We rent handling robots to small factories that load machines and pack boxes. Our units change hands every few weeks, get crashed, and are moved by people who didn't install them.

Please design a compact six-axis industrial arm, without its cabinet.

1. It carries 7 kg, gripper included, with the load's centre up to 80 mm beyond the tool flange. Starts and stops put 170 N there.
2. It reaches at least 800 mm from the base axis to the wrist centre, and swings at least 300 degrees on its base.
3. Base, shoulder and elbow turn at 200 degrees a second or more.
4. It returns to a taught point within 0.1 mm.
5. Two people lift it: 55 kg at most.
6. It bolts to our pedestals, which are 250 mm square, with four M10 on a 174 mm square.
7. Our grippers need an ISO 9409-1-31.5-4-M5 flange, an M12 8-pole socket and two 4 mm air lines at 7 bar near the wrist. Renters tear off whatever hangs loose.
8. Our cabinets give 200 V servo supply and 24 V for brakes, through two cables. The arm must hold still when power fails, and still know its position after six months in store.
9. It works in dry halls, protected to IP40.
10. Running any joint past its end of travel may cost a cheap part, never a link or a cable.
11. One technician with hand tools can change any motor or cable within a day, with the arm on its pedestal.
12. We take 300 a year and aim to pay 9,000 euros each. The maker is a small machine builder with two fitters, and can't pay more than 10,000 euros for any one tool.

## Design

**What the load asks of each joint**

I start at full stretch. I choose 430 mm from shoulder to elbow and 440 mm from elbow to wrist, with the forearm's axis 40 mm above the elbow's. The shoulder stands 25 mm ahead of the base axis, so the wrist centre reaches 25 + 430 + 442 = 897 mm. The flange is 95 mm further on, and the load's centre lies 1,047 mm from the shoulder.

The payload puts 7 x 9.81 x 1.047 = 72 N m on the shoulder. I estimate 92 N m for the arm itself, so the shoulder holds 164 N m. The elbow holds about 66 N m. At the wrist, 7 x 9.81 x 0.175 is 12 N m, and the hand adds about half a newton metre. The load case of 170 N is the payload at 2.5 g, so I multiply all these by 2.5 for the peaks.

Planetary reducers would be cheaper, but three arc minutes of play is 0.9 mm at a metre. Strain wave reducers it is. The shoulder needs size 32, since a size 25 is rated at only 82 N m.

| Joint | Needs, held / peak | Has, rated / peak |
|---|---|---|
| Shoulder | 164 / 410 N m | 175 / 400 N m |
| Elbow | 66 / 165 N m | 82 / 178 N m |
| Forearm roll | 12.5 / 31 N m | 16 / 34 N m |
| Wrist bend | 12.5 / 31 N m | 16 / 37 N m |

The shoulder falls 2% short at the peak. The next size up would add mass and cost to every arm for one corner of its range, so I let the controller hold starts and stops to 2.4 g at full stretch. The brief asks for 800 mm of reach, and up to 810 mm the controller allows the full 2.5 g. The wrist centre is then 785 mm from the shoulder, 90% of what the links span. There the payload puts 7 x 9.81 x 0.96 = 66 N m on the shoulder and the arm itself, with its upper arm level, up to 92 N m, so the peak can reach 2.5 x 158 = 395 of 400 N m. This rests on an estimated mass, so the shoulder's peak must be checked once the arm is weighed; above 400 N m it needs the next size. The base's drive lifts no weight, but 170 N sideways at 1,072 mm takes 182 of its 300 N m at peak. The other 118 must swing the arm itself, which is to be tested. At the payload's 23 rad/s2 that allows 5.2 kg m2, so the arm's inertia must be worked out first. The flange joint's 7 N m holds the payload 100 mm off its axis.

A 750 W motor gives 2.39 x 120 = 287 N m at the shoulder before losses, so the reducer sets the limit. I use three motor sizes only: 750 W for base and shoulder, 400 W for the elbow and 100 W for the last three joints. Every motor has a spring-applied brake; the shoulder's must hold 164 / 120 = 1.4 N m.

**Keeping the cables inside**

Cables outside would be simple to change, but renters would tear them off. So the harness runs inside, and that decides the layout of the joints.

The base motor stands behind the axis and drives a hollow reducer by belt. An acetal tube with a 30 mm bore lines it. Fourteen leads and hoses pass, and fill about a quarter of that bore.

At the shoulder, a cantilevered arm would save a cheek. A fork gives the harness its own way: the reducer sits on one side, and a thin bearing with a 120 mm bore on the other, through which motor and harness pass. That motor drives its reducer directly, inside the arm's barrel. The elbow repeats the fork, but a 118 mm motor in line with its reducer would stand out of the side. It lies 179 mm lower and drives by belt.

The roll joint has a hollow reducer too. Five leads and two hoses of 4 mm pack into a 12 mm circle, and its tube has a 14.5 mm bore. The two wrist motors are 91 mm long and lie across a forearm that is 114 mm wide between its cover faces. One drives the bend by belt. The other drives a belt, a shaft on the bend axis, a pair of mitre gears and a strain wave component set in the nose. Bending the wrist therefore also turns the flange a little, which the controller cancels.

The flange runs in a crossed roller bearing. With the load 102.5 mm from its middle, 170 N gives 17.4 N m. On a 32.7 mm roller circle that is 170 + 2 x 17,400 / 32.7 = 1.2 kN, against a rating of 3.8 kN.

I make the harness in three lengths, plugged together in the base and in the elbow, so that a torn length is changed alone. The M12 socket and air unions sit in a well on the forearm, and the lid is open above them.

**Links that 300 a year can pay for**

Die casting dies for hollow links would break the tooling limit. Milling the links from solid would waste most of each block and still leave them hard to hollow. I take sand castings in A356, milled only where something fits. They need 1.1 degrees of draft, 2 mm of stock on milled faces, and openings large enough to support the cores.

Strength isn't the issue at the waist. Taken as a 103 x 124 mm box with 5.5 mm walls, the upper arm's waist has a section modulus of about 77,000 mm3, so 410 N m gives some 5 MPa. The hatch, the prongs and the bolted side piece are still to be calculated, with fatigue. Casting and stiffness set the walls.

The elbow can't enter a closed fork, so the near prong is a separate casting. One oval cover serves both sides of the elbow, and one forearm cover both sides of the forearm. Flat covers and motor plates are cut by laser. The forearm lid, cable guide and gear shroud are sintered in PA12, which needs no mould. The driven pulleys on the reducers are cut from toothed bar. They have no flanges, so an endless belt slides on.

The foot is 216 mm at its widest. The rear housing hangs behind the pedestal, with its underside 26 mm above the foot's sole. At full stretch and 2.5 g the floor sees about 430 N m, or 1.2 kN on each of two bolts 174 mm from the other pair.

**Crashes**

Past 170 degrees the shoulder's lug meets a padded steel block in a pocket of the base. Its horn is meant to bend before the castings suffer, and two M8 screws release it. Shoulder and wrist bend run onto glued rubber buffers. At 240 degrees a second the payload alone brings 67 J to the shoulder's 8 mm of rubber, so the force on the castings must be known before any test. The elbow has no room for a buffer in its crotch, and roll and flange have no stop. These three rely on the controller and their brakes. The elbow must give up a few degrees at each end of its travel, so that rubber buffers fit there; they are to be tested like the others. Roll and flange need a steel stop each, and less than a full turn of travel.

**Building and opening it**

The fitters start at the base: motor, belt, reducer, shoulder, cable tube. The upper arm goes between the cheeks with its reducer inside, then the support hub, then the motor. Elbow, side piece, forearm and wrist follow, and the harness is laid link by link. The flange drive is built on its own plate at the bench and bolted in. Covers go on last, after belts and zeros are checked.

Most motors come out behind a cover, once the arm is propped, since each takes its brake with it. The base motor is the exception: its plate is screwed from below, so the arm must be unbolted and tipped. The wall behind that motor, which carries the battery board, the plugs and the rear housing, must become a part that bolts on, with the motor's plate screwed from that side; the base's stiffness must then be worked out again.

**Three joints that nothing stops, and a motor walled in**

The model below still has no such stops and a closed base. Both change castings, so its release waits for them.

**Check against the brief**

1. Payload: not shown until the arm is weighed. On its estimated mass the shoulder holds 7 kg with 7% to spare, and takes the 170 N case up to 810 mm of reach with 395 of 400 N m; the peaks at elbow and roll have 8 and 9% to spare. Beyond 810 mm the controller holds starts and stops to 2.4 g, and the buyer must be asked whether that will do. At the base the case is to be tested.
2. Reach and swing: met, 897 mm and 340 degrees.
3. Speed: met, 300, 240 and 330 degrees a second. Of these three motors the elbow's turns fastest, at 5,500 rpm of its 6,000.
4. Repeatability: to be tested; I expect 0.05 mm.
5. Mass: about 47 kg, of which motors and reducers are 20. To be weighed.
6. Pedestal: met, with the foot inside 250 mm and holes on 174 mm.
7. Tool: flange and fittings met, with four M5 on 31.5 mm, an 8-pole M12 socket and two 4 mm unions for 10 bar. Above the base, only the gripper's own leads and hoses hang outside; they need clips, which aren't in the model yet.
8. Supply: 200 V motors, 24 V brakes and two cables met; the brakes' hold at full stretch is to be tested. Six months at 0.3 mA takes 1.3 Ah; one AA lithium cell holds about 2.4, and the battery board takes two, so that is met with fresh cells.
9. IP40: to be tested. The covers have no gaskets.
10. Crashes: to be tested at base, shoulder and wrist bend, which have a stop or buffers; missed at elbow, roll and flange.
11. Repair: missed for the base motor, which needs the arm off its pedestal. The rest is to be tried and timed.
12. Price and tooling: not costed. Before release the arm must be priced against 9,000 euros and each pattern set against 10,000, and a build timed, as two fitters must finish six a week. Sand castings, three motor sizes, shared covers and mould-free plastic parts serve both.

I will cut up the first castings of base, rear housing, elbow, forearm and covers. Their thick spots may hold small shrink holes.

design.py (build123d, millimetres) builds the pieces and their assembly, and ends with product, the parts list, where each made piece names the folder of its shop programs. Its other words: bodies: what moves as one, the first standing still; joins: how the copies of a body hold; joints: a tree, each at 0 in the pose drawn; couples: gears, screws, belts and cables; cables: drawn only; order: each copy with the way it comes from, and how far; show: about six seconds of the product at work; stands: false if it is held, hung or bolted down; mounted: what a wall, door or bench holds; yearly: how many are made in a year; spec: the ratings, loads, sizes and flows of such a product; drives: what moves each axis; tools: tool points with their payload. Part 1 of 5:

FILE: design.py
import functools
import math
from typing import NamedTuple

from build123d import *


PITCH = {2.5: 0.45, 3: 0.5, 4: 0.7, 5: 0.8, 6: 1, 8: 1.25, 14: 1.5}  # ISO metric coarse; M14 is fine, for a screw plug
CLEAR = {2.5: 2.9, 3: 3.4, 4: 4.5, 5: 5.5, 6: 6.6, 8: 9, 10: 11}  # ISO 273, medium
HEAD = {2.5: 4.5, 3: 5.5, 4: 7, 5: 8.5, 6: 10, 8: 13}  # ISO 4762
KEY = {2.5: 2, 3: 2.5, 4: 3, 5: 4, 6: 5, 8: 6}
SUNK_HEAD = 2.24  # ISO 10642, in diameters
UP = (Align.CENTER, Align.CENTER, Align.MIN)
DOWN = (Align.CENTER, Align.CENTER, Align.MAX)


# ================================================================ kinds of feature
# A feature opens toward a signed axis. Its place is given in the other two coordinates: (y, z), (x, z) or (x, y).
def sign(axis):
    return 1 if axis[0] == "+" else -1


def point(axis, at, spot=(0, 0)):
    return Vector({"X": (at, *spot), "Y": (spot[0], at, spot[1]), "Z": (*spot, at)}[axis[-1]])


def toward(axis, at, spot=(0, 0)):
    """A place whose z looks along that axis."""
    return Plane(point(axis, at, spot), point(axis, 0, (1, 0)), point(axis, sign(axis))).location


def ring(pcd, count, start=0, centre=(0, 0)):
    return polar(pcd / 2, [start + 360 * k / count for k in range(count)], centre)


def polar(radius, angles, centre=(0, 0)):
    return [(centre[0] + radius * math.cos(math.radians(a)), centre[1] + radius * math.sin(math.radians(a))) for a in angles]


def corners(u, v, centre=(0, 0)):
    return [(centre[0] + a * u, centre[1] + b * v) for a, b in ((1, 1), (-1, 1), (-1, -1), (1, -1))]


def turned(*outline):
    """A body of revolution about z, from its outline in radius and height."""
    with BuildPart() as part:
        with BuildSketch(Plane.XZ):
            with BuildLine():
                Polyline(*outline, close=True)
            make_face()
        revolve(axis=Axis.Z)
    return part.part


def eased(*outline, lead=0.5):
    """The outline, which runs anticlockwise, with a chamfer at each square outside corner off the axis."""
    points = []
    for a, b, c in zip(outline[-1:] + outline[:-1], outline, outline[1:] + outline[:1]):
        u, v = Vector(b) - Vector(a), Vector(c) - Vector(b)
        sharp = b[0] and u.normalized().cross(v.normalized()).Z > 0.99 and min(u.length, v.length) > 2 * lead
        points += [tuple(Vector(b) - u.normalized() * lead)[:2], tuple(Vector(b) + v.normalized() * lead)[:2]] if sharp else [b]
    return points


class Holes(NamedTuple):
    """Drilled, tapped or reamed holes. With a head, "at" is the seat of a counterbore that is cleared "sunk" high."""

    axis: str
    at: float
    spots: list
    d: float
    depth: float
    how: str = "drill"
    head: float = 0
    sunk: float = 0

    def places(self, lift=0):
        return [toward(self.axis, self.at + sign(self.axis) * lift, spot) for spot in self.spots]

    @property
    def core(self):
        return {"drill": self.d, "ream": self.d - 0.2}.get(self.how) or round(self.d - PITCH[self.d], 1)

    @property
    def drilled(self):
        return self.depth + {"drill": 0, "ream": 1}.get(self.how, 2.5 * PITCH.get(self.d, 0))

    def cutters(self):
        top = [(self.head / 2, self.sunk), (self.head / 2, 0), (self.d / 2, 0)] if self.head else [(self.d / 2, self.sunk)]
        pilot = [(self.core / 2, -self.depth), (self.core / 2, -self.drilled)] if self.how != "drill" else []
        hole = turned((0, self.sunk), *top, (self.d / 2, -self.depth), *pilot, (0, -self.drilled))
        return [place * hole for place in self.places()]


def tapped(axis, at, spots, m, depth, sunk=0):
    return Holes(axis, at, spots, m, depth, "tap", 0, sunk)


def clear(axis, at, spots, m, depth, head=0, sunk=0):
    return Holes(axis, at, spots, CLEAR[m], depth, "drill", head, sunk)


class Bore(NamedTuple):
    """A bored seat from its mouth to its floor, with a lead-in chamfer."""

    axis: str
    mouth: float
    floor: float
    d: float
    centre: tuple = (0, 0)
    lead: float = 0.5

    def cutters(self):
        r, depth = self.d / 2, abs(self.mouth - self.floor)
        mouth = [(r + self.lead, 0), (r, -self.lead)] if self.lead else [(r, 0)]
        return [toward(self.axis, self.mouth, self.centre) * turned((0, 0), *mouth, (r, -depth), (0, -depth))]


class Pocket(NamedTuple):
    """A milled floor: all between floor and top is cleared within the box, round a spigot if there is one."""

    axis: str
    floor: float
    top: float
    box: tuple = (-300, 300, -300, 700)
    corner: float = 8
    spigot: float = 0

    def cutters(self):
        cutter = slab(self.axis[1], self.floor, self.top, *self.box, self.corner)
        return [cutter - span(self.axis[1], -900, 900, self.spigot / 2) if self.spigot else cutter]


def zero_notch(axis, face, radius, angle, centre=(0, 0), depth=3, width=4):
    """One of two notches across a joint that stand in line at its zero: from that radius outward, on the side at that angle."""
    u, v = zip(*[polar(r, [angle], centre)[0] for r in (radius + width / 2, radius + 3 * width)])
    return Pocket(axis, face - sign(axis) * depth, face, (min(u) - width / 2, max(u) + width / 2, min(v) - width / 2, max(v) + width / 2), width / 2 - 0.1)


def machine(*features, tilt=0):
    """Cuts the features from the part that is being built; tilt: the angle about x at which it lies for them."""
    add([Rot(-tilt, 0, 0) * cutter for feature in features for cutter in feature.cutters()], mode=Mode.SUBTRACT)


class Motor(NamedTuple):
    """An AC servo motor with a brake and an absolute encoder."""

    watts: int
    torque: float
    frame: float
    pilot: float
    pcd: float
    screw: int
    screws: int
    flange: float
    shaft: float
    shaft_l: float
    key: float
    stator: float
    brake: float
    length: float
    cap: float
    plug: float
    plug_at: float
    grams: int

    @property
    def holes(self):
        return ring(self.pcd, self.screws, 45)


class Reducer(NamedTuple):
    """A closed strain wave reducer. z = 0 is the flange's lower face; the output looks up."""

    name: str
    ratio: int
    od: float
    flange: float
    pcd: float
    count: int
    screw: int
    body: float
    depth: float
    out_z: float
    out_d: float
    out_pcd: float
    out_count: int
    out_screw: int
    pin: int
    pin_pcd: float
    shaft: float
    bore: float
    in_z: float
    in_d: float
    in_pcd: float
    in_screw: int
    tip: float
    grams: tuple

    @property
    def floor(self):
        """Where the output begins inside the housing."""
        return 2 if self.tip > 0 else self.flange + 2

    @property
    def in_holes(self):
        return ring(self.in_pcd, 6 if self.depth else 4)

    def holes(self, centre=(0, 0)):
        return ring(self.pcd, self.count, 180 / self.count, centre)

    def out_holes(self, centre=(0, 0)):
        return ring(self.out_pcd, self.out_count, 180 / self.out_count, centre)

    def pin_hole(self, axis, at, depth, centre=(0, 0)):
        """In a link, for the dowel that clocks it on the output."""
        return Holes(axis, at, ring(self.pin_pcd, 1, 0, centre), self.pin, depth, "ream")

    def pin_slot(self, axis, at):
        """The same as a slot that points to the axis, so that dowel and pilot go in together."""
        r, half, depth = self.pin_pcd / 2, self.pin / 2, DOWELS[self.pin] / 2 + 1
        return Pocket(axis, at - sign(axis) * depth, at, (r - half - SLOT_PLAY, r + half + SLOT_PLAY, -half, half), half - 0.4)


class CupSet(NamedTuple):
    """A strain wave component set. z = 0 is the circular spline's seat; the cup stands above it, and the input's hub hangs below."""

    name: str
    ratio: int
    od: float
    width: float
    pcd: float
    teeth: float
    cup: float
    boss: float
    boss_t: float
    bore: float
    boss_pcd: float
    hub: float
    hub_l: float
    shaft: float
    grams: tuple

    @property
    def holes(self):
        return ring(self.pcd, 6, 30)

    @property
    def boss_holes(self):
        return ring(self.boss_pcd, 6, 30)

    @property
    def set_screws(self):
        """Of each: its angle, its height, and the radii of its tip and its head."""
        r = self.shaft / 2
        return [(angle, -(self.width + self.hub_l) / 2, tip, tip + 4) for angle, tip in ((0, r - SHAFT_FLAT), (90, r))]


class Connector(NamedTuple):
    """A keyed, latching connector between two lengths of harness. Its socket snaps into a panel, whose back is z = 0; its plug comes from above."""

    name: str
    columns: int
    rows: int
    pitch: float
    grams: float

    @property
    def size(self):
        return self.columns * self.pitch + 1.5, self.rows * self.pitch + 1.5

    @property
    def cut_out(self):
        return self.size[0] + 2 * (EAR[0] + EAR[1]) + 0.2, self.size[1] + 0.2


class Socket(NamedTuple):
    """A panel socket or a bulkhead union. z = 0 is the panel's front."""

    name: str
    thread: float
    pitch: float
    flange: float
    flange_t: float
    front: float
    tail: float
    bore: float
    nut: float
    contacts: list
    grams: float
    gland: float = 0  # the bore of a gland on its tail; such a socket has a flat, so that it can't turn in the panel
    pins: bool = False


class Belt(NamedTuple):
    """A round-tooth timing belt over a motor's pulley (n1) and a driven one (n2)."""

    pitch: int
    width: float
    n1: int
    n2: int
    teeth: int

    @property
    def radii(self):
        return [n * self.pitch / math.tau for n in (self.n1, self.n2)]

    @property
    def centres(self):
        (r1, r2), c = self.radii, self.pitch * self.teeth / 2
        for _ in range(30):
            a = math.asin((r1 - r2) / c)
            c = (self.pitch * self.teeth - r1 * (math.pi + 2 * a) - r2 * (math.pi - 2 * a)) / (2 * math.cos(a))
        return c

    def at(self, s, h=0):
        """The point s along the loop and h outside its pitch line."""
        (r1, r2), c = self.radii, self.centres
        a = math.asin((r1 - r2) / c)
        run, wrap = c * math.cos(a), r2 * (math.pi - 2 * a)
        if s < run:
            return (r1 + h) * math.sin(a) + s * math.cos(a), (r1 + h) * math.cos(a) - s * math.sin(a)
        if s < run + wrap:
            t = math.pi / 2 - a - (s - run) / r2
            return c + (r2 + h) * math.cos(t), (r2 + h) * math.sin(t)
        if (s := s - run - wrap) < run:
            return c + (r2 + h) * math.sin(a) - s * math.cos(a), -(r2 + h) * math.cos(a) - s * math.sin(a)
        t = a - math.pi / 2 - (s - run) / r1
        return (r1 + h) * math.cos(t), (r1 + h) * math.sin(t)

    def wheel(self, k):
        """The place of pulley k (0 or 1), turned so that a groove meets a tooth."""
        x, y = (min, max)[k](self.at((n + 0.5) * self.pitch) for n in range(self.teeth))
        return Pos(k * self.centres, 0, 0) * Rot(0, 0, math.degrees(math.atan2(y, x - k * self.centres)))


class Wheel(NamedTuple):
    """A bought timing pulley with two set screws, bored for a motor's shaft. z = 0 is the end of its hub."""

    motor: Motor
    belt: Belt
    hub: float
    hub_l: float
    flange: float
    face: float
    screw: int
    flanged: bool = True

    @property
    def middle(self):
        return self.hub_l + self.flange + self.face / 2

    @property
    def set_screws(self):
        """Of each: its angle, its height, and the radii of its tip and its head."""
        z, r = self.hub_l / 2 or self.middle, self.motor.shaft / 2
        return [(angle, z, tip, tip + self.screw) for angle, tip in ((0, r + (0.4 * self.motor.key or -SHAFT_FLAT)), (90, r))]


# ================================================================ sizes
# ---------------------------------------------------------------- axes
J2_X, J2_Z = 25, 420  # shoulder axis, ahead of J1 and above the floor
UPPER_ARM = 430  # J2 to J3
J4_RISE = 40  # forearm axis above J3
FOREARM = 440  # J3 to J5
HAND = 95  # J5 to the flange face

# ---------------------------------------------------------------- drives
MOTOR_750 = Motor(750, 2.39, 80, 70, 90, 6, 4, 8, 19, 35, 6, 66, 98, 122, 60, 12, 89, 2700)
MOTOR_400 = Motor(400, 1.27, 60, 50, 70, 5, 4, 7, 14, 17, 5, 64, 94, 118, 46, 9, 72, 1600)  # ordered with a short shaft: the usual 30 would meet the hatch
MOTOR_100 = Motor(100, 0.32, 40, 30, 46, 4, 2, 6, 8, 25, 0, 45, 71, 91, 38, 8, 37, 600)
# The units have the lengths, ratios and ratings of their series. Each is ordered with an output that stands proud as a spigot
# and has a pin hole, and that of J5 with a slim flange
J1_GEAR = Reducer("hollow unit 32 with spigot, 80 to 1, 118 N m, bore 36", 80, 147, 11, 132, 12, 5, 115, 32.5, 25, 97, 72, 12, 5, 6, 72, 44, 36, -39.5, 54, 45, 4, 1, (3060, 900, 400))
J2_GEAR = Reducer("high-torque cup unit 32, 120 to 1, 178 N m, for a 19 mm motor shaft", 120, 138, 12, 125, 12, 6, 113, 0, 45, 96, 68, 8, 8, 6, 68, 50, 19, -4, 50, 96, 5, -16, (1900, 1000, 300))
J3_GEAR = Reducer("high-torque hollow unit 25 with spigot, 80 to 1, 82 N m, bore 29", 80, 115, 9, 102, 12, 4, 90, 27.5, 21, 76, 57, 12, 4, 4, 57, 35, 29, -33.5, 42, 35.5, 3, 1, (1428, 420, 200))
J4_GEAR = Reducer("hollow unit 17 with spigot, 50 to 1, 16 N m, bore 19", 50, 84, 7, 74, 12, 3, 64, 28.5, 20, 54, 40, 12, 3, 3, 40, 24, 19, -35.5, 32, 25.5, 3, 1, (680, 200, 120))
J5_GEAR = Reducer("flat unit 17, 100 to 1, 16 N m", 100, 70, 6, 62, 8, 3, 54, 1, 22, 46, 27, 8, 3, 3, 27, 16, 8, -7, 32, 25.5, 3, -1, (270, 190, 60))
# No housed unit of size 14 fits the wrist: J6 is built from the component set, on a crossed roller bearing of its own
J6_GEAR = CupSet("high-torque cup component set 14, 50 to 1, 7 N m", 50, 50, 6, 44, 35.6, 18.5, 23, 3, 11, 17, 14.6, 10, 6, (45, 18, 27))
PILOT, RUNNING = 3, 0.5  # an output stands so deep in its link; the gap between faces that turn past each other
DOWELS = {3: 10, 4: 10, 6: 16}  # ISO 2338: the length of each size
SLOT_PLAY = 1  # of a dowel that only clocks, either way along its slot
PULL_DOWEL = (6, 20, 4, 6)  # ISO 8735: diameter, length, and the thread by which it is drawn, with its depth
END_SCREW = (6, 16)  # draws the J2 wave generator against the end of the motor's shaft
J1_BELT, J3_BELT = Belt(5, 15, 32, 40, 64), Belt(5, 9, 28, 35, 103)
J4_BELT, J5_BELT, J6_BELT = Belt(3, 9, 25, 40, 97), Belt(3, 9, 40, 40, 141), Belt(3, 9, 25, 25, 97)
TOOTH = {3: (0.381, 0.8, 1.28, 0.91, 15, 0.3), 5: (0.572, 1.1, 2.2, 1.6, 6, 0.48)}  # HTD: pitch line to the tips, to the belt's back; a groove's depth, root radius, flank angle, tip radius
J1_WHEEL, J3_WHEEL, J4_WHEEL = Wheel(MOTOR_750, J1_BELT, 38, 9, 1.5, 16.5, 5), Wheel(MOTOR_400, J3_BELT, 0, 0, 1, 10.3, 4), Wheel(MOTOR_100, J4_BELT, 16, 7.5, 1.2, 10.3, 4)
J5_WHEEL, J6_WHEEL = J4_WHEEL._replace(belt=J5_BELT, hub=20), J4_WHEEL._replace(belt=J6_BELT)
SHAFT_WHEEL = J6_WHEEL._replace(flanged=False)  # every driven pulley is plain, so that its belt slides on
J1_PULLEY, J3_PULLEY, WRIST_PULLEY = (J1_BELT, J1_GEAR, 2, 16), (J3_BELT, J3_GEAR, 3.5, 8.5), (J4_BELT, J4_GEAR, 2, 8.5)  # belt, reducer, recess, web
J2_BEARING, J3_BEARING, J5_BEARING, SHAFT_BEARING = (120, 136, 8), (80, 100, 10), (50, 65, 7), (8, 22, 7)
J6_BEARING, INPUT_BEARING, SHAFT_SEAL, ROLLERS = (25, 41, 8), (8, 16, 5), (8, 18, 5), (32.7, 3)  # rollers of the J6 bearing: their circle, their diameter
FLOAT, BEARING_SEAL, SEAL_LIP = 1, (0.3, 0.7), 0.12  # end room for the free ring of a support bearing; a seal's depth under the face, its thickness, and how far its lip is bent
BEVEL_MODULE, BEVEL_TEETH, BEVEL_FACE, BEVEL_BACK, BEVEL_HUB, BEVEL_SCREW = 1.25, 20, 5, 23.5, 18, 19  # back and set screw: from the cones' apex
SHAFT_FLAT, MOTOR_PILOT, SHIM = 0.5, 2.5, (8, 10.5, 0.5)
BUFFER, STOP_PAD, PAD_CORNER = (10, 60, 8), (18, 18, 3), 1  # rubber, just beyond the working ranges of J2 and J5, and of J1
ZERO_PIN = 4  # a gauge pin goes through two reamed holes at the zeros of J2 and J5; the other axes have notches
FIT, PRESS, LEAD = 0.04, 0.08, 0.5  # off a pilot, on a pressed collar, lead-in chamfer
SLIDE, BOND, LOOSE = 0.02, 0.04, 0.12  # play on a ground shaft (f6); in a bored or ground bearing seat; in a milled seat, where a part finds its own place
SQUEEZED, FLATTENED = 0.75, 0.8  # of an O-ring's cord; of flat rubber
TENSION, PULLEY_GAP = 1.5, 3.5  # travel of a motor plate either way; from a motor's face to its pulley

# ---------------------------------------------------------------- connectors inside the robot
DRIVE_CONNECTOR = Connector("wire-to-wire connector, 18 poles, 4.2 mm pitch, keyed, latching, 600 V, 13 A", 9, 2, 4.2, 16)
WRIST_CONNECTOR = Connector("wire-to-wire connector, 12 poles, 3 mm pitch, keyed, latching, 600 V, 5 A", 6, 2, 3, 6)
SIGNAL_CONNECTOR = Connector("wire-to-wire connector, 24 poles, 2.5 mm pitch, keyed, latching, 50 V, 3 A", 8, 3, 2.5, 7)
AIR_CONNECTOR = Connector("twin push-in coupling for 4 mm tubes, latching, 10 bar", 2, 1, 10, 9)
CONNECTORS = {"18-pole": DRIVE_CONNECTOR, "12-pole": WRIST_CONNECTOR, "24-pole": SIGNAL_CONNECTOR, "Twin air": AIR_CONNECTOR}
PLUG_PANEL, SOCKET_HALF, PLUG_BACK = 2, 10, 18  # the panel's thickness; a socket reaches so far either way from its back, and the plug so far
EAR = (1.2, 0.8, 0.6)  # of the sockets' ears and the plugs' latches: gap, thickness, barb

# ---------------------------------------------------------------- foundry
STOCK = 2  # left on faces that are machined
DRAFT = math.tan(math.radians(1.1))  # faces along the pull lean away from the parting
PRINT = 25  # length of a core print

# ---------------------------------------------------------------- base (origin: J1 on the floor)
FOOT, FOOT_T, FOOT_R, FOOT_PITCH = 214, 22, 22, 174
FOOT_SLOT = (-22, 50, 5, 10)
BASE_R, BASE_TOP_R, BASE_H, BASE_WALL, DECK_Z = 93, 101, 231, 7, 214
NECK_X, NECK_W, NECK_BOTTOM, NECK_TOP, NECK_R, NECK_WALL = -124, 142, 18, 222, 30, 10  # the collar that carries the rear housing
HATCH_R, BOTTOM_D, BOTTOM_T = 80, 181, 2  # opening in the foot and its plate
NECK_BLEND, FOOT_EDGE = 30, 3
NECK_WINDOW = (42, 61, 60, 182)  # at either side of the J1 motor: for the harness, and to reach the belt and its plate
J1_MOTOR_Z, J1_PLATE_T, J1_LEDGE = 162, 6, (-28, 16, 37, 180)
J1_PLATE_HOLES, J1_PLATE = corners(12, 44, (-7, 0)), (15, 53, 40)  # front edge, half width, the notch for the tube
J1_JACKS = [(y, J1_MOTOR_Z + J1_PLATE_T / 2) for y in (20, -20)]  # two screws through the neck draw the belt tight
J1_TIES = [(-44, y) for y in (47.5, -47.5)]  # the harness is tied under the plate, so that J1 doesn't twist it at its sockets
J1_TUBE = (34, 30, 166, 48, 62, 56)  # outside, bore, lower end, collar, flange, screw circle
STOP_ANGLE, STOP_X, STOP_Z, STOP_TOP = 171, NECK_X + STOP_PAD[0] / 2, NECK_TOP - 8, 254  # J1 stop: a steel block in a pocket, whose horn bends in a crash
STOP_FOOT, STOP_SCREWS = (STOP_PAD[0], 64, 12, 4.5), [(STOP_X, 23), (STOP_X, -23)]
BOARD, BOARD_Z, BOARD_POST = (70, 64, 1.6), 115, 8  # battery board
BOARD_HOLES, BOARD_PLUG, PLUG_PITCH = corners(31, 28), 26, 2.5  # JST XH
PLUG_PLATE, PLUG_PLATE_Z = (124, 86, PLUG_PANEL, 4), 121  # under the board's posts: it holds the harness's sockets in the neck's windows
BASE_CONNECTORS = [(connector, (s * sum(NECK_WINDOW[:2]) / 2, z)) for s, power in ((-1, DRIVE_CONNECTOR), (1, WRIST_CONNECTOR)) for connector, z in ((power, 104), (SIGNAL_CONNECTOR, 146))]
CELL_HOLDER, HOLDER_PEGS = (-26, 9.5), [(2.75, 6), (49.25, -6)]  # two Keystone 2460 holders for AA cells
REAR_ROWS = [(NECK_X + STOCK, 138, 26, 201, 30), (-160, 135, 28, 193, 30), (-195, 129, 39, 178, 29), (-215, 120, 54, 167, 25), (-228, 106, 68, 158, 18)]  # x, width, bottom, top, corner
REAR_X, REAR_WALL, REAR_Z = -226, 4, 114
REAR_SCREWS, REAR_SEAT = corners(36, 60, (0, REAR_Z)), -137
PANEL, PANEL_WINDOW, PANEL_HOLES = (98, 80, 2, 13), (76, 60), corners(42.5, 26)  # connector plate
POWER_SPOT, SIGNAL_SPOT, AIR_SPOTS = (-17, 9), (22, -14), [(14, 19), (30, 19)]
POWER_SOCKET = Socket("circular connector M32, 37 pins, earth first, keyed, panel, 400 V, 13 A", 32, 1, 38, 3, 14, 16, 28, 36, [(0, 0), *ring(7.6, 6), *ring(15.2, 12), *ring(22.8, 18)], 85, 22, True)
SIGNAL_SOCKET = Socket("circular connector M22, 37 socket contacts, keyed, panel, 50 V, 3 A", 22, 1, 28, 3, 14, 16, 18, 26, [(0, 0), *ring(4.2, 6), *ring(8.4, 12), *ring(12.6, 18)], 45, 15)
TOOL_SOCKET = Socket("M12 panel socket, A-coded, 8 poles, 30 V, 2 A", 16, 1.5, 20, 4, 4, 15, 12, 19, [(0, 0), *ring(5.5, 7)], 24)
AIR_UNION = Socket("push-in bulkhead union M10, 4 mm tube, 10 bar", 10, 1, 13, 4, 11, 14, 4, 12, [], 12)
BACKSHELL, SOCKET_FLAT = (2, 8, 8), 1  # screws on a base socket's tail: wall, thread, length of the gland
NUT_T, STANDOFF_THREAD, EARTH_TAG = 3, 6, (8, 0.8, 4.6, 17)  # tag: ring, thickness, barrel, reach

BASE_SOLE = Pocket("-Z", 0, -6)
BOTTOM_SINK = 3.5  # under the plate, for its screws' heads
BASE_RECESS = Bore("-Z", 0, BOTTOM_T + BOTTOM_SINK, BOTTOM_D + 1)
BASE_PLATE_THREADS = tapped("-Z", BASE_RECESS.floor, ring(172, 4, 45), 3, 6)
BASE_DOWELS = Holes("-Z", 0, [(FOOT_PITCH / 2, 60), (-FOOT_PITCH / 2, -60)], 8, 9, "ream")
BASE_LEDGES = [Pocket("-Z", J1_MOTOR_Z + J1_PLATE_T, J1_MOTOR_Z, (-40, 24, s * 30, s * 55), 5.5) for s in (1, -1)]
BASE_MOTOR_THREADS = tapped("-Z", J1_MOTOR_Z + J1_PLATE_T, J1_PLATE_HOLES, 5, 14)
BASE_DECK = Pocket("+Z", BASE_H, BASE_H + 6)
BASE_SEAT = Bore("+Z", BASE_H, DECK_Z - 2, J1_GEAR.body)
BASE_GEAR_THREADS = tapped("+Z", BASE_H, J1_GEAR.holes(), 5, 11)
BASE_BOLTS = clear("+Z", FOOT_T - 1.5, corners(FOOT_PITCH / 2, FOOT_PITCH / 2), 10, FOOT_T, 20, 4)
BASE_STOP_SEAT = Pocket("+Z", STOP_Z, NECK_TOP + 4, (NECK_X - 12, STOP_X + STOP_FOOT[0] / 2, -STOP_FOOT[1] / 2, STOP_FOOT[1] / 2), STOP_FOOT[3] - 0.3)
BASE_STOP_THREADS = tapped("+Z", STOP_Z, STOP_SCREWS, 8, 15)
BASE_ZERO = zero_notch("+Z", BASE_H, BASE_TOP_R - 3, 90)
BASE_JACK_HOLES = clear("-X", NECK_X, J1_JACKS, 4, NECK_WALL)
BASE_BACK = Pocket("-X", NECK_X, NECK_X - 6)
BASE_REAR_THREADS = tapped("-X", NECK_X, REAR_SCREWS, 5, 12)
BASE_POST_THREADS = tapped("-X", NECK_X, [(y, z + BOARD_Z) for y, z in BOARD_HOLES], 3, 12)
EARTH_Y, EARTH_Z = 6, 70
BASE_EARTH_THREADS = tapped("-X", NECK_X, [(-EARTH_Y, EARTH_Z), (EARTH_Y, EARTH_Z)], 4, 12)  # from the power socket, and on to the shoulder
REAR_RIM = Pocket("+X", NECK_X, NECK_X + 5)
REAR_FACE = Pocket("-X", REAR_X, REAR_X - 5)
REAR_HOLES = clear("-X", REAR_SEAT, REAR_SCREWS, 5, NECK_X - REAR_SEAT + 1, 10, 90)
REAR_NOTCHES = [Pocket("-X", -186, REAR_X, (y - 5.5, y + 5.5, z - 5.5, z + 25), 5.4) for y, z in REAR_SCREWS[:2]]
REAR_THREADS = tapped("-X", REAR_X, [(y, z + REAR_Z) for y, z in PANEL_HOLES], 4, 9)

# ---------------------------------------------------------------- shoulder (origin as the base)
SKIRT_Z, SKIRT_R, SKIRT_IN, LOBE_R, SHOULDER_WALL, COVER_WALL = BASE_H + 1, 102, 95, 84, 7, 4
CHEEK_IN, CHEEK_OUT, LEDGE_Z, FLOOR_Z = 59, 72, 258, 312
SHOULDER_ROWS = [(226, 0, 102, 102), (251, 0, 102, 102), (276, 0, 102, 102), (310, 3, 108, 105), (350, 12, 132, 114), (385, 21, 168, 122), (420, 25, 190, 126), (465, 25, 195, 123), (510, 25, 195, 114)]  # z, centre, half length, half width
SCOOP_FRONT = [(88, 364), (67, 336), (68, 306), (83, 290), (102, 281), (135, 274)]
SCOOP_BACK = [(-57, 375), (-55, 336), (-59, 308), (-76, 291), (-102, 281), (-135, 274)]
LOBE_TAPER, LOBE_EDGE = [(0, -1.2), (CHEEK_IN, 0), (95, 3.5), (130, 11)], 6  # y, inset
LUG, LUG_W = [(96, 236), (121, 236), (123, 246), (103, 275), (96, 275)], 18  # meets the J1 stop
PAD_Z, PAD_Y, PAD_L, PAD_W, PAD_PITCH = 310, 116, 46, 18, 30
J1_OUT_Z = BASE_H + J1_GEAR.out_z
HUB_TOP = J1_OUT_Z + 11
SIDE_WINDOW, FLOOR_WINDOW = (-32, 32, 270, 298), (-42, 43, -42, 42)
FLOOR_PLATE, FLOOR_X, FLOOR_HOLES, J2_BUFFER_X = (106, 93, 2, 6), 1.5, corners(47, 40), 45
FLOOR_BEVEL = (56, 26, 16)  # the floor's front edge falls away under the arm, so that the J2 buffer has its stroke: from x, angle, length
J2 = (J2_X, J2_Z)
J2_OUT_Y, J2_RING, J2_HUB_D, J2_HUB_BORE, J2_HUB_FLANGE = 58, (90, 4, 26, 20), 124, 114, (126, 5, 67, 6)  # ring: outside, thickness, spigot, its length; hub flange: round, thickness, screw radius, ear
J2_HUB_EARS = (40, 140, 235, 305)
J2_SPIGOT_ORING, J2_SPIGOT_GROOVE = (23.5, 1.5), (2, 2)  # shuts the grease in at the output's bore; groove: from the spigot's end, width
J2_PLUG, J2_PLUG_RING = (14, 12, 19, 3), (14, 18, 1.5)  # DIN 908 and DIN 7603, in the output ring, over the motor's end screw: thread, length, collar, its height
COVER_SCREWS = [(polar(70, (-30, 17, 64, 116, 163, 210), J2), 40), ([(56, 340), (-42, 340)], 30), ([(46, 273), (-46, 273)], 16)]  # places, length
COVER_GRIP, COVER_SINK = 6.5, 13
COVER_SPOTS = [spot for spots, _ in COVER_SCREWS for spot in spots]

SHOULDER_SOLE = Pocket("-Z", SKIRT_Z, SKIRT_Z - 6)
SHOULDER_CLEAR = Bore("-Z", J1_OUT_Z - 8, J1_OUT_Z - PILOT, J1_GEAR.body + 5, lead=0)
SHOULDER_PILOT = Bore("-Z", SHOULDER_CLEAR.floor, J1_OUT_Z, J1_GEAR.out_d)
SHOULDER_TUBE_SEAT = Bore("-Z", J1_OUT_Z, HUB_TOP + 4, J1_TUBE[3])
SHOULDER_BOLTS = clear("-Z", J1_OUT_Z, J1_GEAR.out_holes(), 5, 15)
SHOULDER_SLOT = J1_GEAR.pin_slot("-Z", J1_OUT_Z)  # the pilot locates the shoulder; the dowel only clocks it
SHOULDER_PIN = J2_GEAR.pin_hole("+Y", CHEEK_OUT, 15, J2)
SHOULDER_ZERO = zero_notch("-Z", SKIRT_Z, BASE_TOP_R - 3, 90)
J2_ZERO_R, SHOULDER_EARTH = 77, (0, 335)  # both under the far cover
SHOULDER_ZERO_HOLE = Holes("+Y", CHEEK_OUT, polar(J2_ZERO_R, [-90], J2), ZERO_PIN, CHEEK_OUT - CHEEK_IN + 1, "ream")
SHOULDER_EARTH_THREAD = tapped("+Y", CHEEK_OUT, [SHOULDER_EARTH], 4, 9)
SHOULDER_HUB_FACE = Bore("+Z", HUB_TOP + 4, HUB_TOP, 83, lead=0)
SHOULDER_TUBE_THREADS = tapped("+Z", HUB_TOP, ring(J1_TUBE[5], 2), 3, 6)
SHOULDER_FLOOR = Pocket("+Z", FLOOR_Z, FLOOR_Z + 5, (-70, 80, -47, 47), 5.5)
SHOULDER_FLOOR_THREADS = tapped("+Z", FLOOR_Z, [(x + FLOOR_X, y) for x, y in FLOOR_HOLES], 3, 9)
SHOULDER_SIDES = [Pocket(s + "Y", sign(s) * CHEEK_OUT, sign(s) * 110, (-300, 300, LEDGE_Z, 700)) for s in "-+"]
SHOULDER_COVER_THREADS = [tapped(s + "Y", sign(s) * CHEEK_OUT, COVER_SPOTS, 5, 8) for s in "-+"]
SHOULDER_HUB_SEAT = Bore("-Y", -CHEEK_OUT, -CHEEK_IN + 2, J2_HUB_D, J2)
SHOULDER_HUB_THREADS = tapped("-Y", -CHEEK_OUT, polar(J2_HUB_FLANGE[2], J2_HUB_EARS, J2), 4, 8.5)
SHOULDER_GEAR_FACE = Bore("-Y", J2_OUT_Y - 4, J2_OUT_Y, 100, J2, 0)
SHOULDER_RING_SEAT = Bore("+Y", CHEEK_OUT, J2_OUT_Y - 1, J2_RING[2], J2)
SHOULDER_GEAR_HOLES = clear("+Y", CHEEK_OUT, J2_GEAR.out_holes(J2), 8, 16)
CLAMP, CLAMP_EAR = (52, 12, 1.5, 15.5, 33), 6  # harness clamp: screw pitch, width, thickness, height, span
SHOULDER_CLAMP = (0, 306)
SHOULDER_CLAMP_THREADS = tapped("-Y", -CHEEK_OUT, ring(CLAMP[0], 2, 0, SHOULDER_CLAMP), 4, 8)


def cover_cuts(s):
    """Rim, counterbores and the pad's threads of the shoulder cover on that side."""
    axis = "+Y" if s > 0 else "-Y"
    rim = Pocket("-Y" if s > 0 else "+Y", s * CHEEK_OUT, s * (CHEEK_OUT - 5))
    screws = [clear(axis, s * (CHEEK_OUT + length - COVER_GRIP), spots, 5, length - COVER_GRIP + 1, COVER_SINK, 16) for spots, length in COVER_SCREWS]
    return rim, screws, tapped(axis, s * PAD_Y, ring(PAD_PITCH, 2, 0, (0, PAD_Z)), 4, 7, 1)


# ---------------------------------------------------------------- upper arm (origin: J2)
BARREL_R, BARREL_Y, PRONG_R, PRONG_IN, ARM_WALL = 84, 57, 74, 50.5, 5.5
ARM_PROFILE = [(0, 80, 80), (45, 73, 75), (90, 60, 68), (146, 49, 61), (196, 45, 58), (250, 46, 58), (290, 49, 58), (330, 56, 61), (380, 68, 69), (UPPER_ARM, PRONG_R, PRONG_R)]  # z, front, back
ARM_WIDTH = [(-100, 53, 5), (0, 53, 5), (60, 54, 6), (110, 57, 9), (170, 62, 14), (220, 71, 17), (265, 81, 18), (320, 90, 15), (380, 95, 7), (430, 96, 4), (520, 96, 4)]  # z, half width, crown
ARM_SPAN, ARM_BULGE, ARM_EDGE = 110, 11, 5  # front and back fall away by the bulge at that distance from the middle
CROTCH_Z, CROTCH_DEPTH = 286, 24
J3_DOWN, CROTCH_RELIEF = 65, (125, 64)  # the crotch keeps clear of the forearm as that rolls: from how far along it, and at what radius
VALLEY, VALLEY_DEPTH = [(-100, 6), (110, 6), (170, 8), (215, 17), (260, 34), (310, 46)], 2.5  # z, half width; a panel of even depth
J3 = (0, UPPER_ARM)
OVAL, OVAL_Y, OVAL_RIM, OVAL_WALL = [(64, 0), (57, -48), (36, -95), (0, -114)], 98, (14, 87), 3.5  # about J3; rim: width, inner face
OVAL_CROWN = (14, 800, -20, 6)  # height, radius, its middle, edge
OVAL_SCREWS = [(28, 48), (-28, 48), (-56, 0), (-49, -48), (0, -105), (49, -48), (56, 0)]
SPLIT_Y, SPLIT_BOTTOM, STUB_TOP = -62, 222, 337  # the side piece parts from the arm on flat, milled faces
SIDE_SCREWS = [([(35, 318), (-41, 318)], 25), ([(32, 249), (-39, 249)], 16)]  # places, length
SIDE_GRIP, SIDE_SINK = 11, 15
SIDE_DOWEL = (0, 324)  # the J3 bearing locates the side piece; one dowel in a slot that points to J3 only clocks it
SPLIT_WINDOW = (-44, 22, 266, 298)
J2_SEAT_Y, J2_WEB_Y, J2_ADAPTER, J2_ADAPTER_PILOT, J2_ORING = J2_OUT_Y - J2_GEAR.out_z, -4, (108, 9), (64, 2), (70, 2)
GUIDE_D, GUIDE_WALL, GUIDE_DUCT, GUIDE_PLAY = J2_HUB_BORE - 2, 2, 36, 0.3  # the cable guide on the J2 motor, which lines the hub
GUIDE_Y, GUIDE_BELL, GUIDE_FOOT, GUIDE_SCREWS = (-46, -78), 4, (12, 4), [(47.5, 13.5), (-47.5, -13.5)]  # ends of its tube; foot: width, thickness
TIE_SLOT = (5.5, 6)
GUIDE_SLEEVE = (1.5, 3, 10)  # round the brake, where the loop lies against it: wall, lip over its end, blend of its corners
J3_SEAT_Y, J3_BOSS_R, J3_MOTOR_Y, J3_PLATE = 27.5, 57, 51, (60, 93, 5, 6.5)
J3_PULLEY_GAP, BELT_LANE, LANE_WALL = 6, (33, 290, 410), 4  # the far prong's wall is thinner beside the belt: half width, from, to
J3_MOTOR = (-3, UPPER_ARM - math.sqrt(J3_BELT.centres**2 - 3**2))
J3_PLATE_HOLES = [(10, 39.5), (-10, 39.5), (-22, -39.5), (22, -39.5)]
HATCH_TILT, HATCH_Y, HATCH_MID, HATCH, HATCH_HOLES = 11.5, 24.5, (J3_MOTOR[0], 262), (80, 112, 2, 10), [(36, 36), (-36, 36), (-36, -36), (36, -36)]  # over the J3 motor

ARM_BARREL_ENDS = [Bore(s + "Y", sign(s) * (BARREL_Y + 5), sign(s) * BARREL_Y, 2 * BARREL_R + 4, lead=0) for s in "-+"]
ARM_GEAR_SEAT = Bore("+Y", BARREL_Y, J2_SEAT_Y, J2_GEAR.od + LOOSE)
ARM_GEAR_THREADS = tapped("+Y", J2_SEAT_Y, J2_GEAR.holes(), 6, 19)
ARM_ZERO_HOLE = Holes("+Y", BARREL_Y, polar(J2_ZERO_R, [-90]), ZERO_PIN, 8, "ream")
ARM_BEARING_SEAT = Bore("-Y", -BARREL_Y, J2_BEARING[2] - BARREL_Y, J2_BEARING[1] + LOOSE)
ARM_PRONG_FACE = Pocket("+Y", OVAL_Y, OVAL_Y + 6)
ARM_OVAL_THREADS = tapped("+Y", OVAL_Y, [(x, z + UPPER_ARM) for x, z in OVAL_SCREWS], 4, 7.5)
ARM_MOTOR_SEAT = Pocket("+Y", J3_MOTOR_Y, 95, (J3_MOTOR[0] - 32, J3_MOTOR[0] + 32, 203, 300), 6.5)
ARM_MOTOR_THREADS = tapped("+Y", J3_MOTOR_Y, [(x + J3_MOTOR[0], z + J3_MOTOR[1]) for x, z in J3_PLATE_HOLES], 4, 8)
ARM_SPLIT = Pocket("-Y", SPLIT_Y, -80, (-300, 300, SPLIT_BOTTOM, STUB_TOP + 30))
ARM_STUB = Pocket("-Y", -46, -80, (-300, 300, STUB_TOP, STUB_TOP + 30))
ARM_SIDE_THREADS = tapped("-Y", SPLIT_Y, [spot for spots, _ in SIDE_SCREWS for spot in spots], 8, 14)
ARM_DOWEL = Holes("-Y", SPLIT_Y, [SIDE_DOWEL], 6, 8, "ream")
ARM_BOSS_FACE = Bore("-Y", J3_SEAT_Y - 5, J3_SEAT_Y, 2 * J3_BOSS_R + 6, J3, 0)
ARM_ELBOW_SEAT = Bore("-Y", J3_SEAT_Y, 59, J3_GEAR.body, J3)
ARM_ELBOW_THREADS = tapped("-Y", J3_SEAT_Y, J3_GEAR.holes(J3), 4, 9)
ARM_HATCH_FACE = Pocket("+Y", HATCH_Y, HATCH_Y + 8, (HATCH_MID[0] - 43, HATCH_MID[0] + 43, HATCH_MID[1] - 60, HATCH_MID[1] + 60), 11)
ARM_HATCH_THREADS = tapped("+Y", HATCH_Y, [(x + HATCH_MID[0], z + HATCH_MID[1]) for x, z in HATCH_HOLES], 3, 10)
SIDE_SPLIT = Pocket("+Y", SPLIT_Y, -45, (-300, 300, 0, STUB_TOP + 0.2))
SIDE_END = Pocket("+Y", -76, -45, (-300, 300, 0, SPLIT_BOTTOM + 0.2))
SIDE_RELIEF = Bore("+Y", SPLIT_Y, -68.3, MOTOR_400.cap + 4, J3_MOTOR, 0)  # for the J3 motor's encoder
SIDE_SLOT = Pocket("+Y", SPLIT_Y - 10, SPLIT_Y, (SIDE_DOWEL[0] - 3, SIDE_DOWEL[0] + 3, SIDE_DOWEL[1] - 3 - SLOT_PLAY, SIDE_DOWEL[1] + 3 + SLOT_PLAY), 2.6)
SIDE_HUB_FACE = Bore("+Y", -48, -52, J3_BEARING[1] + 10, J3, 0)
SIDE_BEARING_SEAT = Bore("+Y", SIDE_HUB_FACE.floor, SIDE_HUB_FACE.floor - J3_BEARING[2] - FLOAT, J3_BEARING[1], J3)
J3_ZERO_R = 69
SIDE_ZERO = zero_notch("+Y", -PRONG_IN, J3_ZERO_R, 180, J3, 4.5)
SIDE_FACE = Pocket("-Y", -OVAL_Y, -OVAL_Y - 6)
SIDE_OVAL_THREADS = ARM_OVAL_THREADS._replace(axis="-Y", at=-OVAL_Y)
SIDE_HOLES = [clear("-Y", SPLIT_Y - length + SIDE_GRIP, spots, 8, length - SIDE_GRIP + 1, SIDE_SINK, 20) for spots, length in SIDE_SCREWS]
SIDE_CLAMP, SIDE_CLAMP_Y = (0, 364), -69
SIDE_CLAMP_FACE = Pocket("-Y", SIDE_CLAMP_Y, SIDE_CLAMP_Y - 4, (-33.5, 33.5, SIDE_CLAMP[1] - 7, SIDE_CLAMP[1] + 7), 4.5)
SIDE_CLAMP_THREADS = tapped("-Y", SIDE_CLAMP_Y, ring(CLAMP[0], 2, 0, SIDE_CLAMP), 4, 8)
OVAL_RIM_FACE = Pocket("+Y", 0, 5)
OVAL_HOLES = clear("-Y", -4, OVAL_SCREWS, 4, 5, 8, 10)

# ---------------------------------------------------------------- elbow (origin: J3)
SQUARE, SQUARE_CHAMFER = 94, 11  # section of the elbow's nose, the root ring and the forearm's root
ELBOW_R, ELBOW_Y, ELBOW_FRONT, ELBOW_WALL, NOSE_WALL = 72, 49, 114, 4.5, 14
BOX_FRONT, BOX_BACK, BOX_BOTTOM, BOX_R = 95, -53, -77, 9
BOX_RIB, ELBOW_RIM_X = (1.5, -2), 7  # a rib down each front corner: how far it stands out, its top; the barrel's rim runs on so far ahead
BOX_SCREWS, BOX_PLATE_T = [(88, 40), (-46, 40), (-46, -40), (88, -40)], 3
J4 = (0, J4_RISE)
J3_OUT_Y, J3_WEB_Y, J3_WEB_R, J3_SPIGOT_BORE = J3_SEAT_Y - J3_GEAR.out_z, -1.5, 45, 68
TOP_PLATE, TOP_X, TOP_Z, TOP_HOLES, TOP_WINDOW = (56, 48, 5, 4), 32, 90, corners(23, 19), (34, 26)
J4_MOTOR_X, J4_MOTOR_Y, J4_PULLEY_GAP = 56, -19, 4.8  # the belt passes between the shaft's end and the bracket's leg
J4_MOTOR = (J4_MOTOR_Y, J4_RISE - math.sqrt(J4_BELT.centres**2 - J4_MOTOR_Y**2))
BRACKET_X, BRACKET_SCREWS, BRACKET = 90, [(-24, -48), (24, -48)], (4, 5.5, 30, 19.5, 8)  # plate, front leg, half width, half height, web from y
RING_T, RING_LIP, RING_SCREWS = 15, 4, corners(35.5, 35.5)
J4_TUBE, J4_ORING = (17.5, 14.5, 66, 32, 5), (28, 2)  # outside, bore, rear end, collar, depth of its seat; the ring holds the collar down
J4_BELL = (21, 13, 6)  # the tube's mouth in the forearm: outside, how far it stands from the output, length of its flare
V_RING, V_RING_ROOM = (6.5, 8), 134  # seals the far side of J3: height, fitted width; the recess that its lip runs in
TIE_BRACKET, TIE_NOTCH = (-31.5, -8.5, 11.5, 54, 1.5, 4), (46, 6, 3)  # holds the harness on the axis of J3: toe, upright, half width, height, thickness, corner
TIE_SCREWS = [(x, z) for x, z in J3_GEAR.out_holes() if x < TIE_BRACKET[1] and abs(z) < TIE_BRACKET[2]]
# The wrist's harness is plugged on a bracket on the web, and tied on its tongue
PLUG_BRACKET, PLUG_FOOT, PLUG_TONGUE = (-12.75, 11, 55, 37.5, 3), (33, 51), (32, 25, 19)  # upright: its face, bottom, top, height, corner; the foot's edges; tongue: from x, angle, length
PLUG_BRACKET_SCREWS, PLUG_NOTCH = [(-5, 43), (5, 43)], (11, 6, 3)
ELBOW_CONNECTORS = [(connector, (-25, z)) for connector, z in ((WRIST_CONNECTOR, 48), (SIGNAL_CONNECTOR, 35), (AIR_CONNECTOR, 20))]

ELBOW_FAR_FACE = Pocket("+Y", ELBOW_Y, ELBOW_Y + 5)
ELBOW_SEAL_FACE = Bore("+Y", ELBOW_Y, PRONG_IN - V_RING[1], V_RING_ROOM, lead=0)
ELBOW_FAR_BORE = Bore("+Y", ELBOW_SEAL_FACE.floor, ELBOW_SEAL_FACE.floor - 6, 2 * J3_BOSS_R + 4)
ELBOW_WEB_FACE = Bore("+Y", J3_OUT_Y + PILOT + 4, J3_OUT_Y + PILOT, 2 * J3_WEB_R + 10, lead=0)
ELBOW_PILOT = Bore("+Y", ELBOW_WEB_FACE.floor, J3_OUT_Y, J3_GEAR.out_d)
ELBOW_WEB_BORE = Bore("+Y", J3_OUT_Y, J3_WEB_Y - 4, J3_GEAR.shaft + 4, lead=0)
ELBOW_BOLTS = clear("+Y", J3_OUT_Y, J3_GEAR.out_holes(), 4, 12)
ELBOW_PIN = J3_GEAR.pin_hole("+Y", J3_OUT_Y, 11)
ELBOW_PLUG_HOLES = clear("+Y", 5.5, PLUG_BRACKET_SCREWS, 3, 10, 6.5, 5)
ELBOW_ZERO = zero_notch("-Y", -ELBOW_Y, J3_ZERO_R, 180)
ELBOW_SPIGOT_END = Pocket("-Y", SIDE_HUB_FACE.floor - J3_BEARING[2], -70)
ELBOW_SPIGOT = Pocket("-Y", SIDE_HUB_FACE.floor, -70, spigot=J3_BEARING[0] - BOND)
ELBOW_NEAR_FACE = Pocket("-Y", -ELBOW_Y, -70, spigot=J3_BEARING[0] + 5)
ELBOW_HEAD_FACE = Bore("-Y", J3_WEB_Y - 4, J3_WEB_Y, J3_SPIGOT_BORE - 1, lead=0)
ELBOW_NOSE = Pocket("+X", ELBOW_FRONT, ELBOW_FRONT + 5)
ELBOW_GEAR_SEAT = Bore("+X", ELBOW_FRONT, ELBOW_FRONT - NOSE_WALL - 2, J4_GEAR.body, J4)
ELBOW_GEAR_THREADS = tapped("+X", ELBOW_FRONT, J4_GEAR.holes(J4), 3, 7)
ELBOW_RING_THREADS = tapped("+X", ELBOW_FRONT, [(y, z + J4_RISE) for y, z in RING_SCREWS], 3, 7)

ELBOW_SLOT_SEATS = [Pocket("+X", BOX_FRONT - 0.5, BOX_FRONT + 3, (y - 4, y + 4, z - 4 - TENSION, z + 4 + TENSION), 3.9) for y, z in BRACKET_SCREWS]
ELBOW_SLOTS = [Pocket("+X", BRACKET_X - 3, BOX_FRONT, (y - 2.25, y + 2.25, z - 2.25 - TENSION, z + 2.25 + TENSION), 2.2) for y, z in BRACKET_SCREWS]
ELBOW_TOP = Pocket("+Z", TOP_Z, TOP_Z + 5)
ELBOW_TOP_THREADS = tapped("+Z", TOP_Z, [(x + TOP_X, y) for x, y in TOP_HOLES], 3, 10)
ELBOW_SOLE = Pocket("-Z", BOX_BOTTOM, BOX_BOTTOM - 5)
ELBOW_BRACKET_SEAT = Pocket("-Z", -28, BOX_BOTTOM, (70, BRACKET_X, -36.5, 36.5), 6.2)
ELBOW_WEB_EDGE = Pocket("-Z", -31.5, -48, (-44, 44, -11, 6), 6.2)  # clear of the J4 motor
ELBOW_BOX_THREADS = tapped("-Z", BOX_BOTTOM, BOX_SCREWS, 3, 7)

# ---------------------------------------------------------------- forearm (origin: wrist centre)
ROOT_X, J4_OUT_X, ROOT_WALL, FOREARM_WALL = ELBOW_FRONT + RING_T + 1 - FOREARM, ELBOW_FRONT + J4_GEAR.out_z - FOREARM, 8, 4.5
FLARE = [(-232, 47), (-218, 49), (-204, 55), (-190, 62), (-177, 65)]  # x, half width
SIDE_X, SIDE_Y, FORK_IN, FORK_X, TIP_R = -179, 57, 35, -80, SQUARE / 2
SIDE_CROWN, SIDE_WALL = (15.5, 340, None, 8), 3.5  # a barrel along the forearm
FOREARM_SCREWS = [(-170, 39), (-86, 41), (-2, 41), (41, 0), (-2, -41), (-86, -41), (-170, -39)]
SIDE_PAD, SIDE_PAD_PITCH = (-36, 34, 12, 19.5), 19  # x, length, width, height
LID_ROWS, LID_WALL = [(-233, 48, 3.5), (-205, 51, 5.5), (-170, 52, 8), (-135, 52, 8.5), (-103, 52, 8)], 2  # x, width, height
LID_HOLLOW = 5.5  # over the window
LID_Z, LID_SCREWS = 48, [(-228.5, 0), (-170, 19), (-109, 19), (-109, -19), (-170, -19)]
LID_WINDOW, WELL, WELL_Z, WELL_T = (-164, -116, -16, 16), (-225, -173, -21, 21), 31, 3
WELL_X, WELL_CORNER, LID_OVERHANG = (WELL[0] + WELL[1]) / 2, 4.2, 2
WELL_AIR, WELL_SOCKET, WELL_SCREWS = [(-213, 8.5), (-213, -8.5)], (-189, 0), corners(21.5, 16.5, (WELL_X, 0))
GASKET, SEAL_RING, DRAIN = 1.5, 1, (6, -213, 34.5)  # under the service plate; under each fitting; the well's drain to the far side: bore, x, z
DRAIN_FACE = (9, 46)  # a spot face in the flare, on which the drain's drill starts square: diameter, y
TIE_MOUNT, TIE_MOUNT_Z = (16, 11, 9, 2), -40  # holds the harness on the floor, under the tool's socket: length, width, height, base
BELLY_PLATE, BELLY_X, BELLY_Z, BELLY_HOLES, BELLY_WINDOW = (76, 50, 3, 5), -136, -49, corners(33, 20), (54, 30)
WRIST_MOTOR_Y, WRIST_MOTOR_PLATE, WRIST_PLATE_HOLES = 41, (40, 26, 76, 4), corners(6.5, 33.5)  # plate: square, tabs' width, length, thickness
SERVICE_PLATE, SERVICE_Z = (WELL[1] - WELL[0] - 1, WELL[3] - WELL[2] - 1, WELL_T, WELL_CORNER), WELL_Z + FLATTENED * GASKET
MOTOR_WINDOW, BELT_FLOOR, ACCESS_D = (-175, -84.5, -30, 30), 51, 48
J5_OUT_Y = 26
J5_SEAT_Y = J5_OUT_Y + J5_GEAR.out_z - J5_GEAR.flange

FOREARM_ROOT = Pocket("-X", ROOT_X, ROOT_X - 5)
FOREARM_CLEAR = Bore("-X", ROOT_X, J4_OUT_X - PILOT, J4_GEAR.body + 2, lead=0)
FOREARM_PILOT = Bore("-X", FOREARM_CLEAR.floor, J4_OUT_X, J4_GEAR.out_d)
FOREARM_COLLAR_SEAT = Bore("-X", J4_OUT_X, J4_OUT_X + J4_TUBE[4], J4_TUBE[3])
FOREARM_WAY = Bore("-X", FOREARM_COLLAR_SEAT.floor, J4_OUT_X + ROOT_WALL + 4, 22, lead=0)
FOREARM_BOLTS = clear("-X", J4_OUT_X, J4_GEAR.out_holes(), 3, ROOT_WALL + 4)
FOREARM_PIN = J4_GEAR.pin_hole("-X", J4_OUT_X, ROOT_WALL + 3)
J4_ZERO_R, J5_ZERO = SQUARE / 2 - 2.5, polar(38, [45])  # on the far side, and under the near cover
FOREARM_ZERO = zero_notch("-X", ROOT_X, J4_ZERO_R, 0)
FOREARM_ZERO_HOLE = Holes("-Y", -SIDE_Y, J5_ZERO, ZERO_PIN, SIDE_Y - FORK_IN + 1, "ream")
FOREARM_ACCESS = Holes("+X", FORK_X, [(0, 0)], ACCESS_D, FORK_X - J4_OUT_X - ROOT_WALL, sunk=2)  # for the driver; it also faces the seats of the J4 screws
FOREARM_SIDES = [Pocket(s + "Y", sign(s) * SIDE_Y, sign(s) * 70, (SIDE_X, 300, -300, 300)) for s in "-+"]
FOREARM_PLATE_SEATS = [Pocket(s + "Y", sign(s) * WRIST_MOTOR_Y, sign(s) * SIDE_Y, (-c - 15.5, -c + 15.5, -39, 39), 3.2) for s, c in (("-", J6_BELT.centres), ("+", J5_BELT.centres))]
FOREARM_PLATE_THREADS = [tapped(s + "Y", sign(s) * WRIST_MOTOR_Y, [(x - c, z) for x, z in WRIST_PLATE_HOLES], 3, 9) for s, c in (("-", J6_BELT.centres), ("+", J5_BELT.centres))]
FOREARM_BELT_WAYS = [Pocket(s + "Y", sign(s) * BELT_FLOOR, sign(s) * SIDE_Y, (-100, -10, -half, half), 6.5) for s, half in (("-", 17), ("+", 24))]
FOREARM_COVER_THREADS = [tapped(s + "Y", sign(s) * SIDE_Y, FOREARM_SCREWS, 3, 7) for s in "-+"]
FOREARM_GEAR_ROOM = Bore("+Y", SIDE_Y, J5_SEAT_Y, J5_GEAR.od + 1, lead=0)
FOREARM_GEAR_SEAT = Bore("+Y", J5_SEAT_Y, FORK_IN - 1, J5_GEAR.body)
FOREARM_GEAR_THREADS = tapped("+Y", J5_SEAT_Y, J5_GEAR.holes(), 3, 9)
FOREARM_BEARING_ROOM = Bore("-Y", -SIDE_Y, -45, J5_BEARING[1] + 3, lead=0)
FOREARM_BEARING_SEAT = Bore("-Y", FOREARM_BEARING_ROOM.floor, 1 - FORK_IN, J5_BEARING[1])
FOREARM_TOP = Pocket("+Z", LID_Z, LID_Z + 5)
FOREARM_WELL = Pocket("+Z", WELL_Z, LID_Z, WELL, WELL_CORNER)
FOREARM_WELL_HOLES = [Holes("+Z", WELL_Z, WELL_AIR, 15, 8), Holes("+Z", WELL_Z, [WELL_SOCKET], 23, 8)]
FOREARM_WELL_THREADS = tapped("+Z", WELL_Z, WELL_SCREWS, 3, 8)
FOREARM_DRAIN_FACE = Bore("+Y", SIDE_Y, DRAIN_FACE[1], DRAIN_FACE[0], DRAIN[1:], 0)
FOREARM_DRAIN = Holes("+Y", FOREARM_DRAIN_FACE.floor, [DRAIN[1:]], DRAIN[0], FOREARM_DRAIN_FACE.floor + 1 - WELL[3])
FOREARM_MOUNT_SEAT = Bore("+Z", TIE_MOUNT_Z + 2 * STOCK, TIE_MOUNT_Z, 20, WELL_SOCKET, 0)
FOREARM_MOUNT_THREAD = tapped("-Z", -SQUARE / 2 - 1, [WELL_SOCKET], 4, SQUARE / 2 + 1 + TIE_MOUNT_Z)
FOREARM_LID_THREADS = tapped("+Z", LID_Z, LID_SCREWS, 3, 8)
FOREARM_BELLY = Pocket("-Z", BELLY_Z, BELLY_Z - 5)
FOREARM_BELLY_THREADS = tapped("-Z", BELLY_Z, [(x + BELLY_X, y) for x, y in BELLY_HOLES], 3, 9)
SIDE_COVER_RIM = Pocket("+Y", 0, 5)
SIDE_COVER_HOLES = clear("-Y", -7, FOREARM_SCREWS, 3, 8, 6.5, 9)
SIDE_COVER_THREADS = tapped("-Y", -SIDE_PAD[3], ring(SIDE_PAD_PITCH, 2, 90, (SIDE_PAD[0], 0)), 3, 10, 1)

# ---------------------------------------------------------------- wrist (origin: wrist centre; the flange looks down)
WRIST_R, WRIST_Y, WRIST_BOTTOM, WRIST_WALL, WRIST_IN = 43, 33.5, -43, 4, (-25, 20)
DOME_FOOT, DOME_BROW, DOME_TOP = (WRIST_BOTTOM - 4, 74, 63, 10), (40, 81, 65, 16), (73, 40, 30, 16)  # z, length, width, corner
DOME_CROWN, DOME_LEANS = 1, (15, 30, 45, 60, 72, 83)  # a straight taper up to the brow, then a quarter ellipse
WRIST_BAND = (-35, -24, 37.5, 1.8)  # a shallow band across the front: bottom, top, its floor in the middle, and how far that falls away to the corners
PLATE_L, PLATE_W, PLATE_T, PLATE_R, PLATE_SCREWS = 80, 66, 11, 7, corners(30, 22.5)
NOSE_D, NOSE_END, NOSE_FLANGE_D, NOSE_FLANGE_T, NOSE_SCREWS = 54, -85, 66, 6, ring(60, 4, 45)
NOSE_CAP, NOSE_SEAL, CAP_SCREWS = 6.7, (30, 40, 4), ring(47, 8, 22.5)  # the cap holds the seal, and clamps the bearing's split ring
CAP_SPIGOT, CAP_NIP, CAP_GRIP = 1.8, 0.35, 4  # nip: the gap that it leaves to the nose, so that it seats on the bearing alone
J6_GEAR_Z = WRIST_BOTTOM - J6_GEAR.width / 2  # the circular spline's seat; the parts of J6 are measured downward from it
CUP_ROOM, CUP_WASHER, BEARING_SHOULDER = 38, 1.5, 36
J6_HUB, J6_DOWEL = (28, 4, 4.5, 2.5), (8, 0)  # between cup and tool flange: its flange, that one's thickness, its journal, its spigot
J6_BEARING_Z = J6_GEAR.cup + J6_HUB[1]
J6_HUB_END, J6_CAP_Z = J6_BEARING_Z + J6_HUB[2], J6_GEAR_Z - NOSE_END - NOSE_CAP
INPUT_HOUSING, INPUT_COLLAR, END_WASHER = (55, -13, 27.7, -9), (10.5, 1), (3.2, 9, 0.8)  # housing: outside, top, boss, the screws' seat; ISO 7093
INPUT_BEARINGS = (J6_GEAR_Z + BEVEL_BACK + SHIM[2], -J6_GEAR.hub_l - INPUT_COLLAR[1] - INPUT_BEARING[2])
SHROUD, SHROUD_Y, SHROUD_PLAY, SHROUD_EAR = 1.5, (-19, 16), 0.3, (23, 7, 2)  # round the mitre gears: wall, ends, play on hub and boss; ear: radius, width, thickness
J5_HUB_PILOT, J5_HUB_IN, J5_HUB_OUT, J5_HUB_SCREWS = 34, -24, -44, ring(42, 6, 30)
J5_HUB_NOSE, GREASE_PORTS = (31, -16.5), polar(14, (145, 215))  # a lip that enters the shroud: bore, end; two plugged ports, to fill and to vent
CROSS_SHAFT = (-10, -64)
FLANGE_D, FLANGE_RIM, FLANGE_STEP = 44, 3.5, (38, 1)  # the step backs the tool's threads
FLANGE_PILOT, FLANGE_RECESS, FLANGE_PCD, FLANGE_PIN = (40, 6), (20, 6), 31.5, 5  # ISO 9409-1-31.5-4-M5
FLANGE_WEB = 7  # under the head of its screw
WRIST_FLOOR = J6_GEAR_Z - INPUT_HOUSING[1] + 3

WRIST_SIDES = [Pocket(s + "Y", sign(s) * WRIST_Y, sign(s) * 40) for s in "-+"]
WRIST_CLEAR = Bore("+Y", WRIST_Y, J5_OUT_Y + PILOT, J5_GEAR.body + 2)
WRIST_PILOT = Bore("+Y", WRIST_CLEAR.floor, J5_OUT_Y, J5_GEAR.out_d)
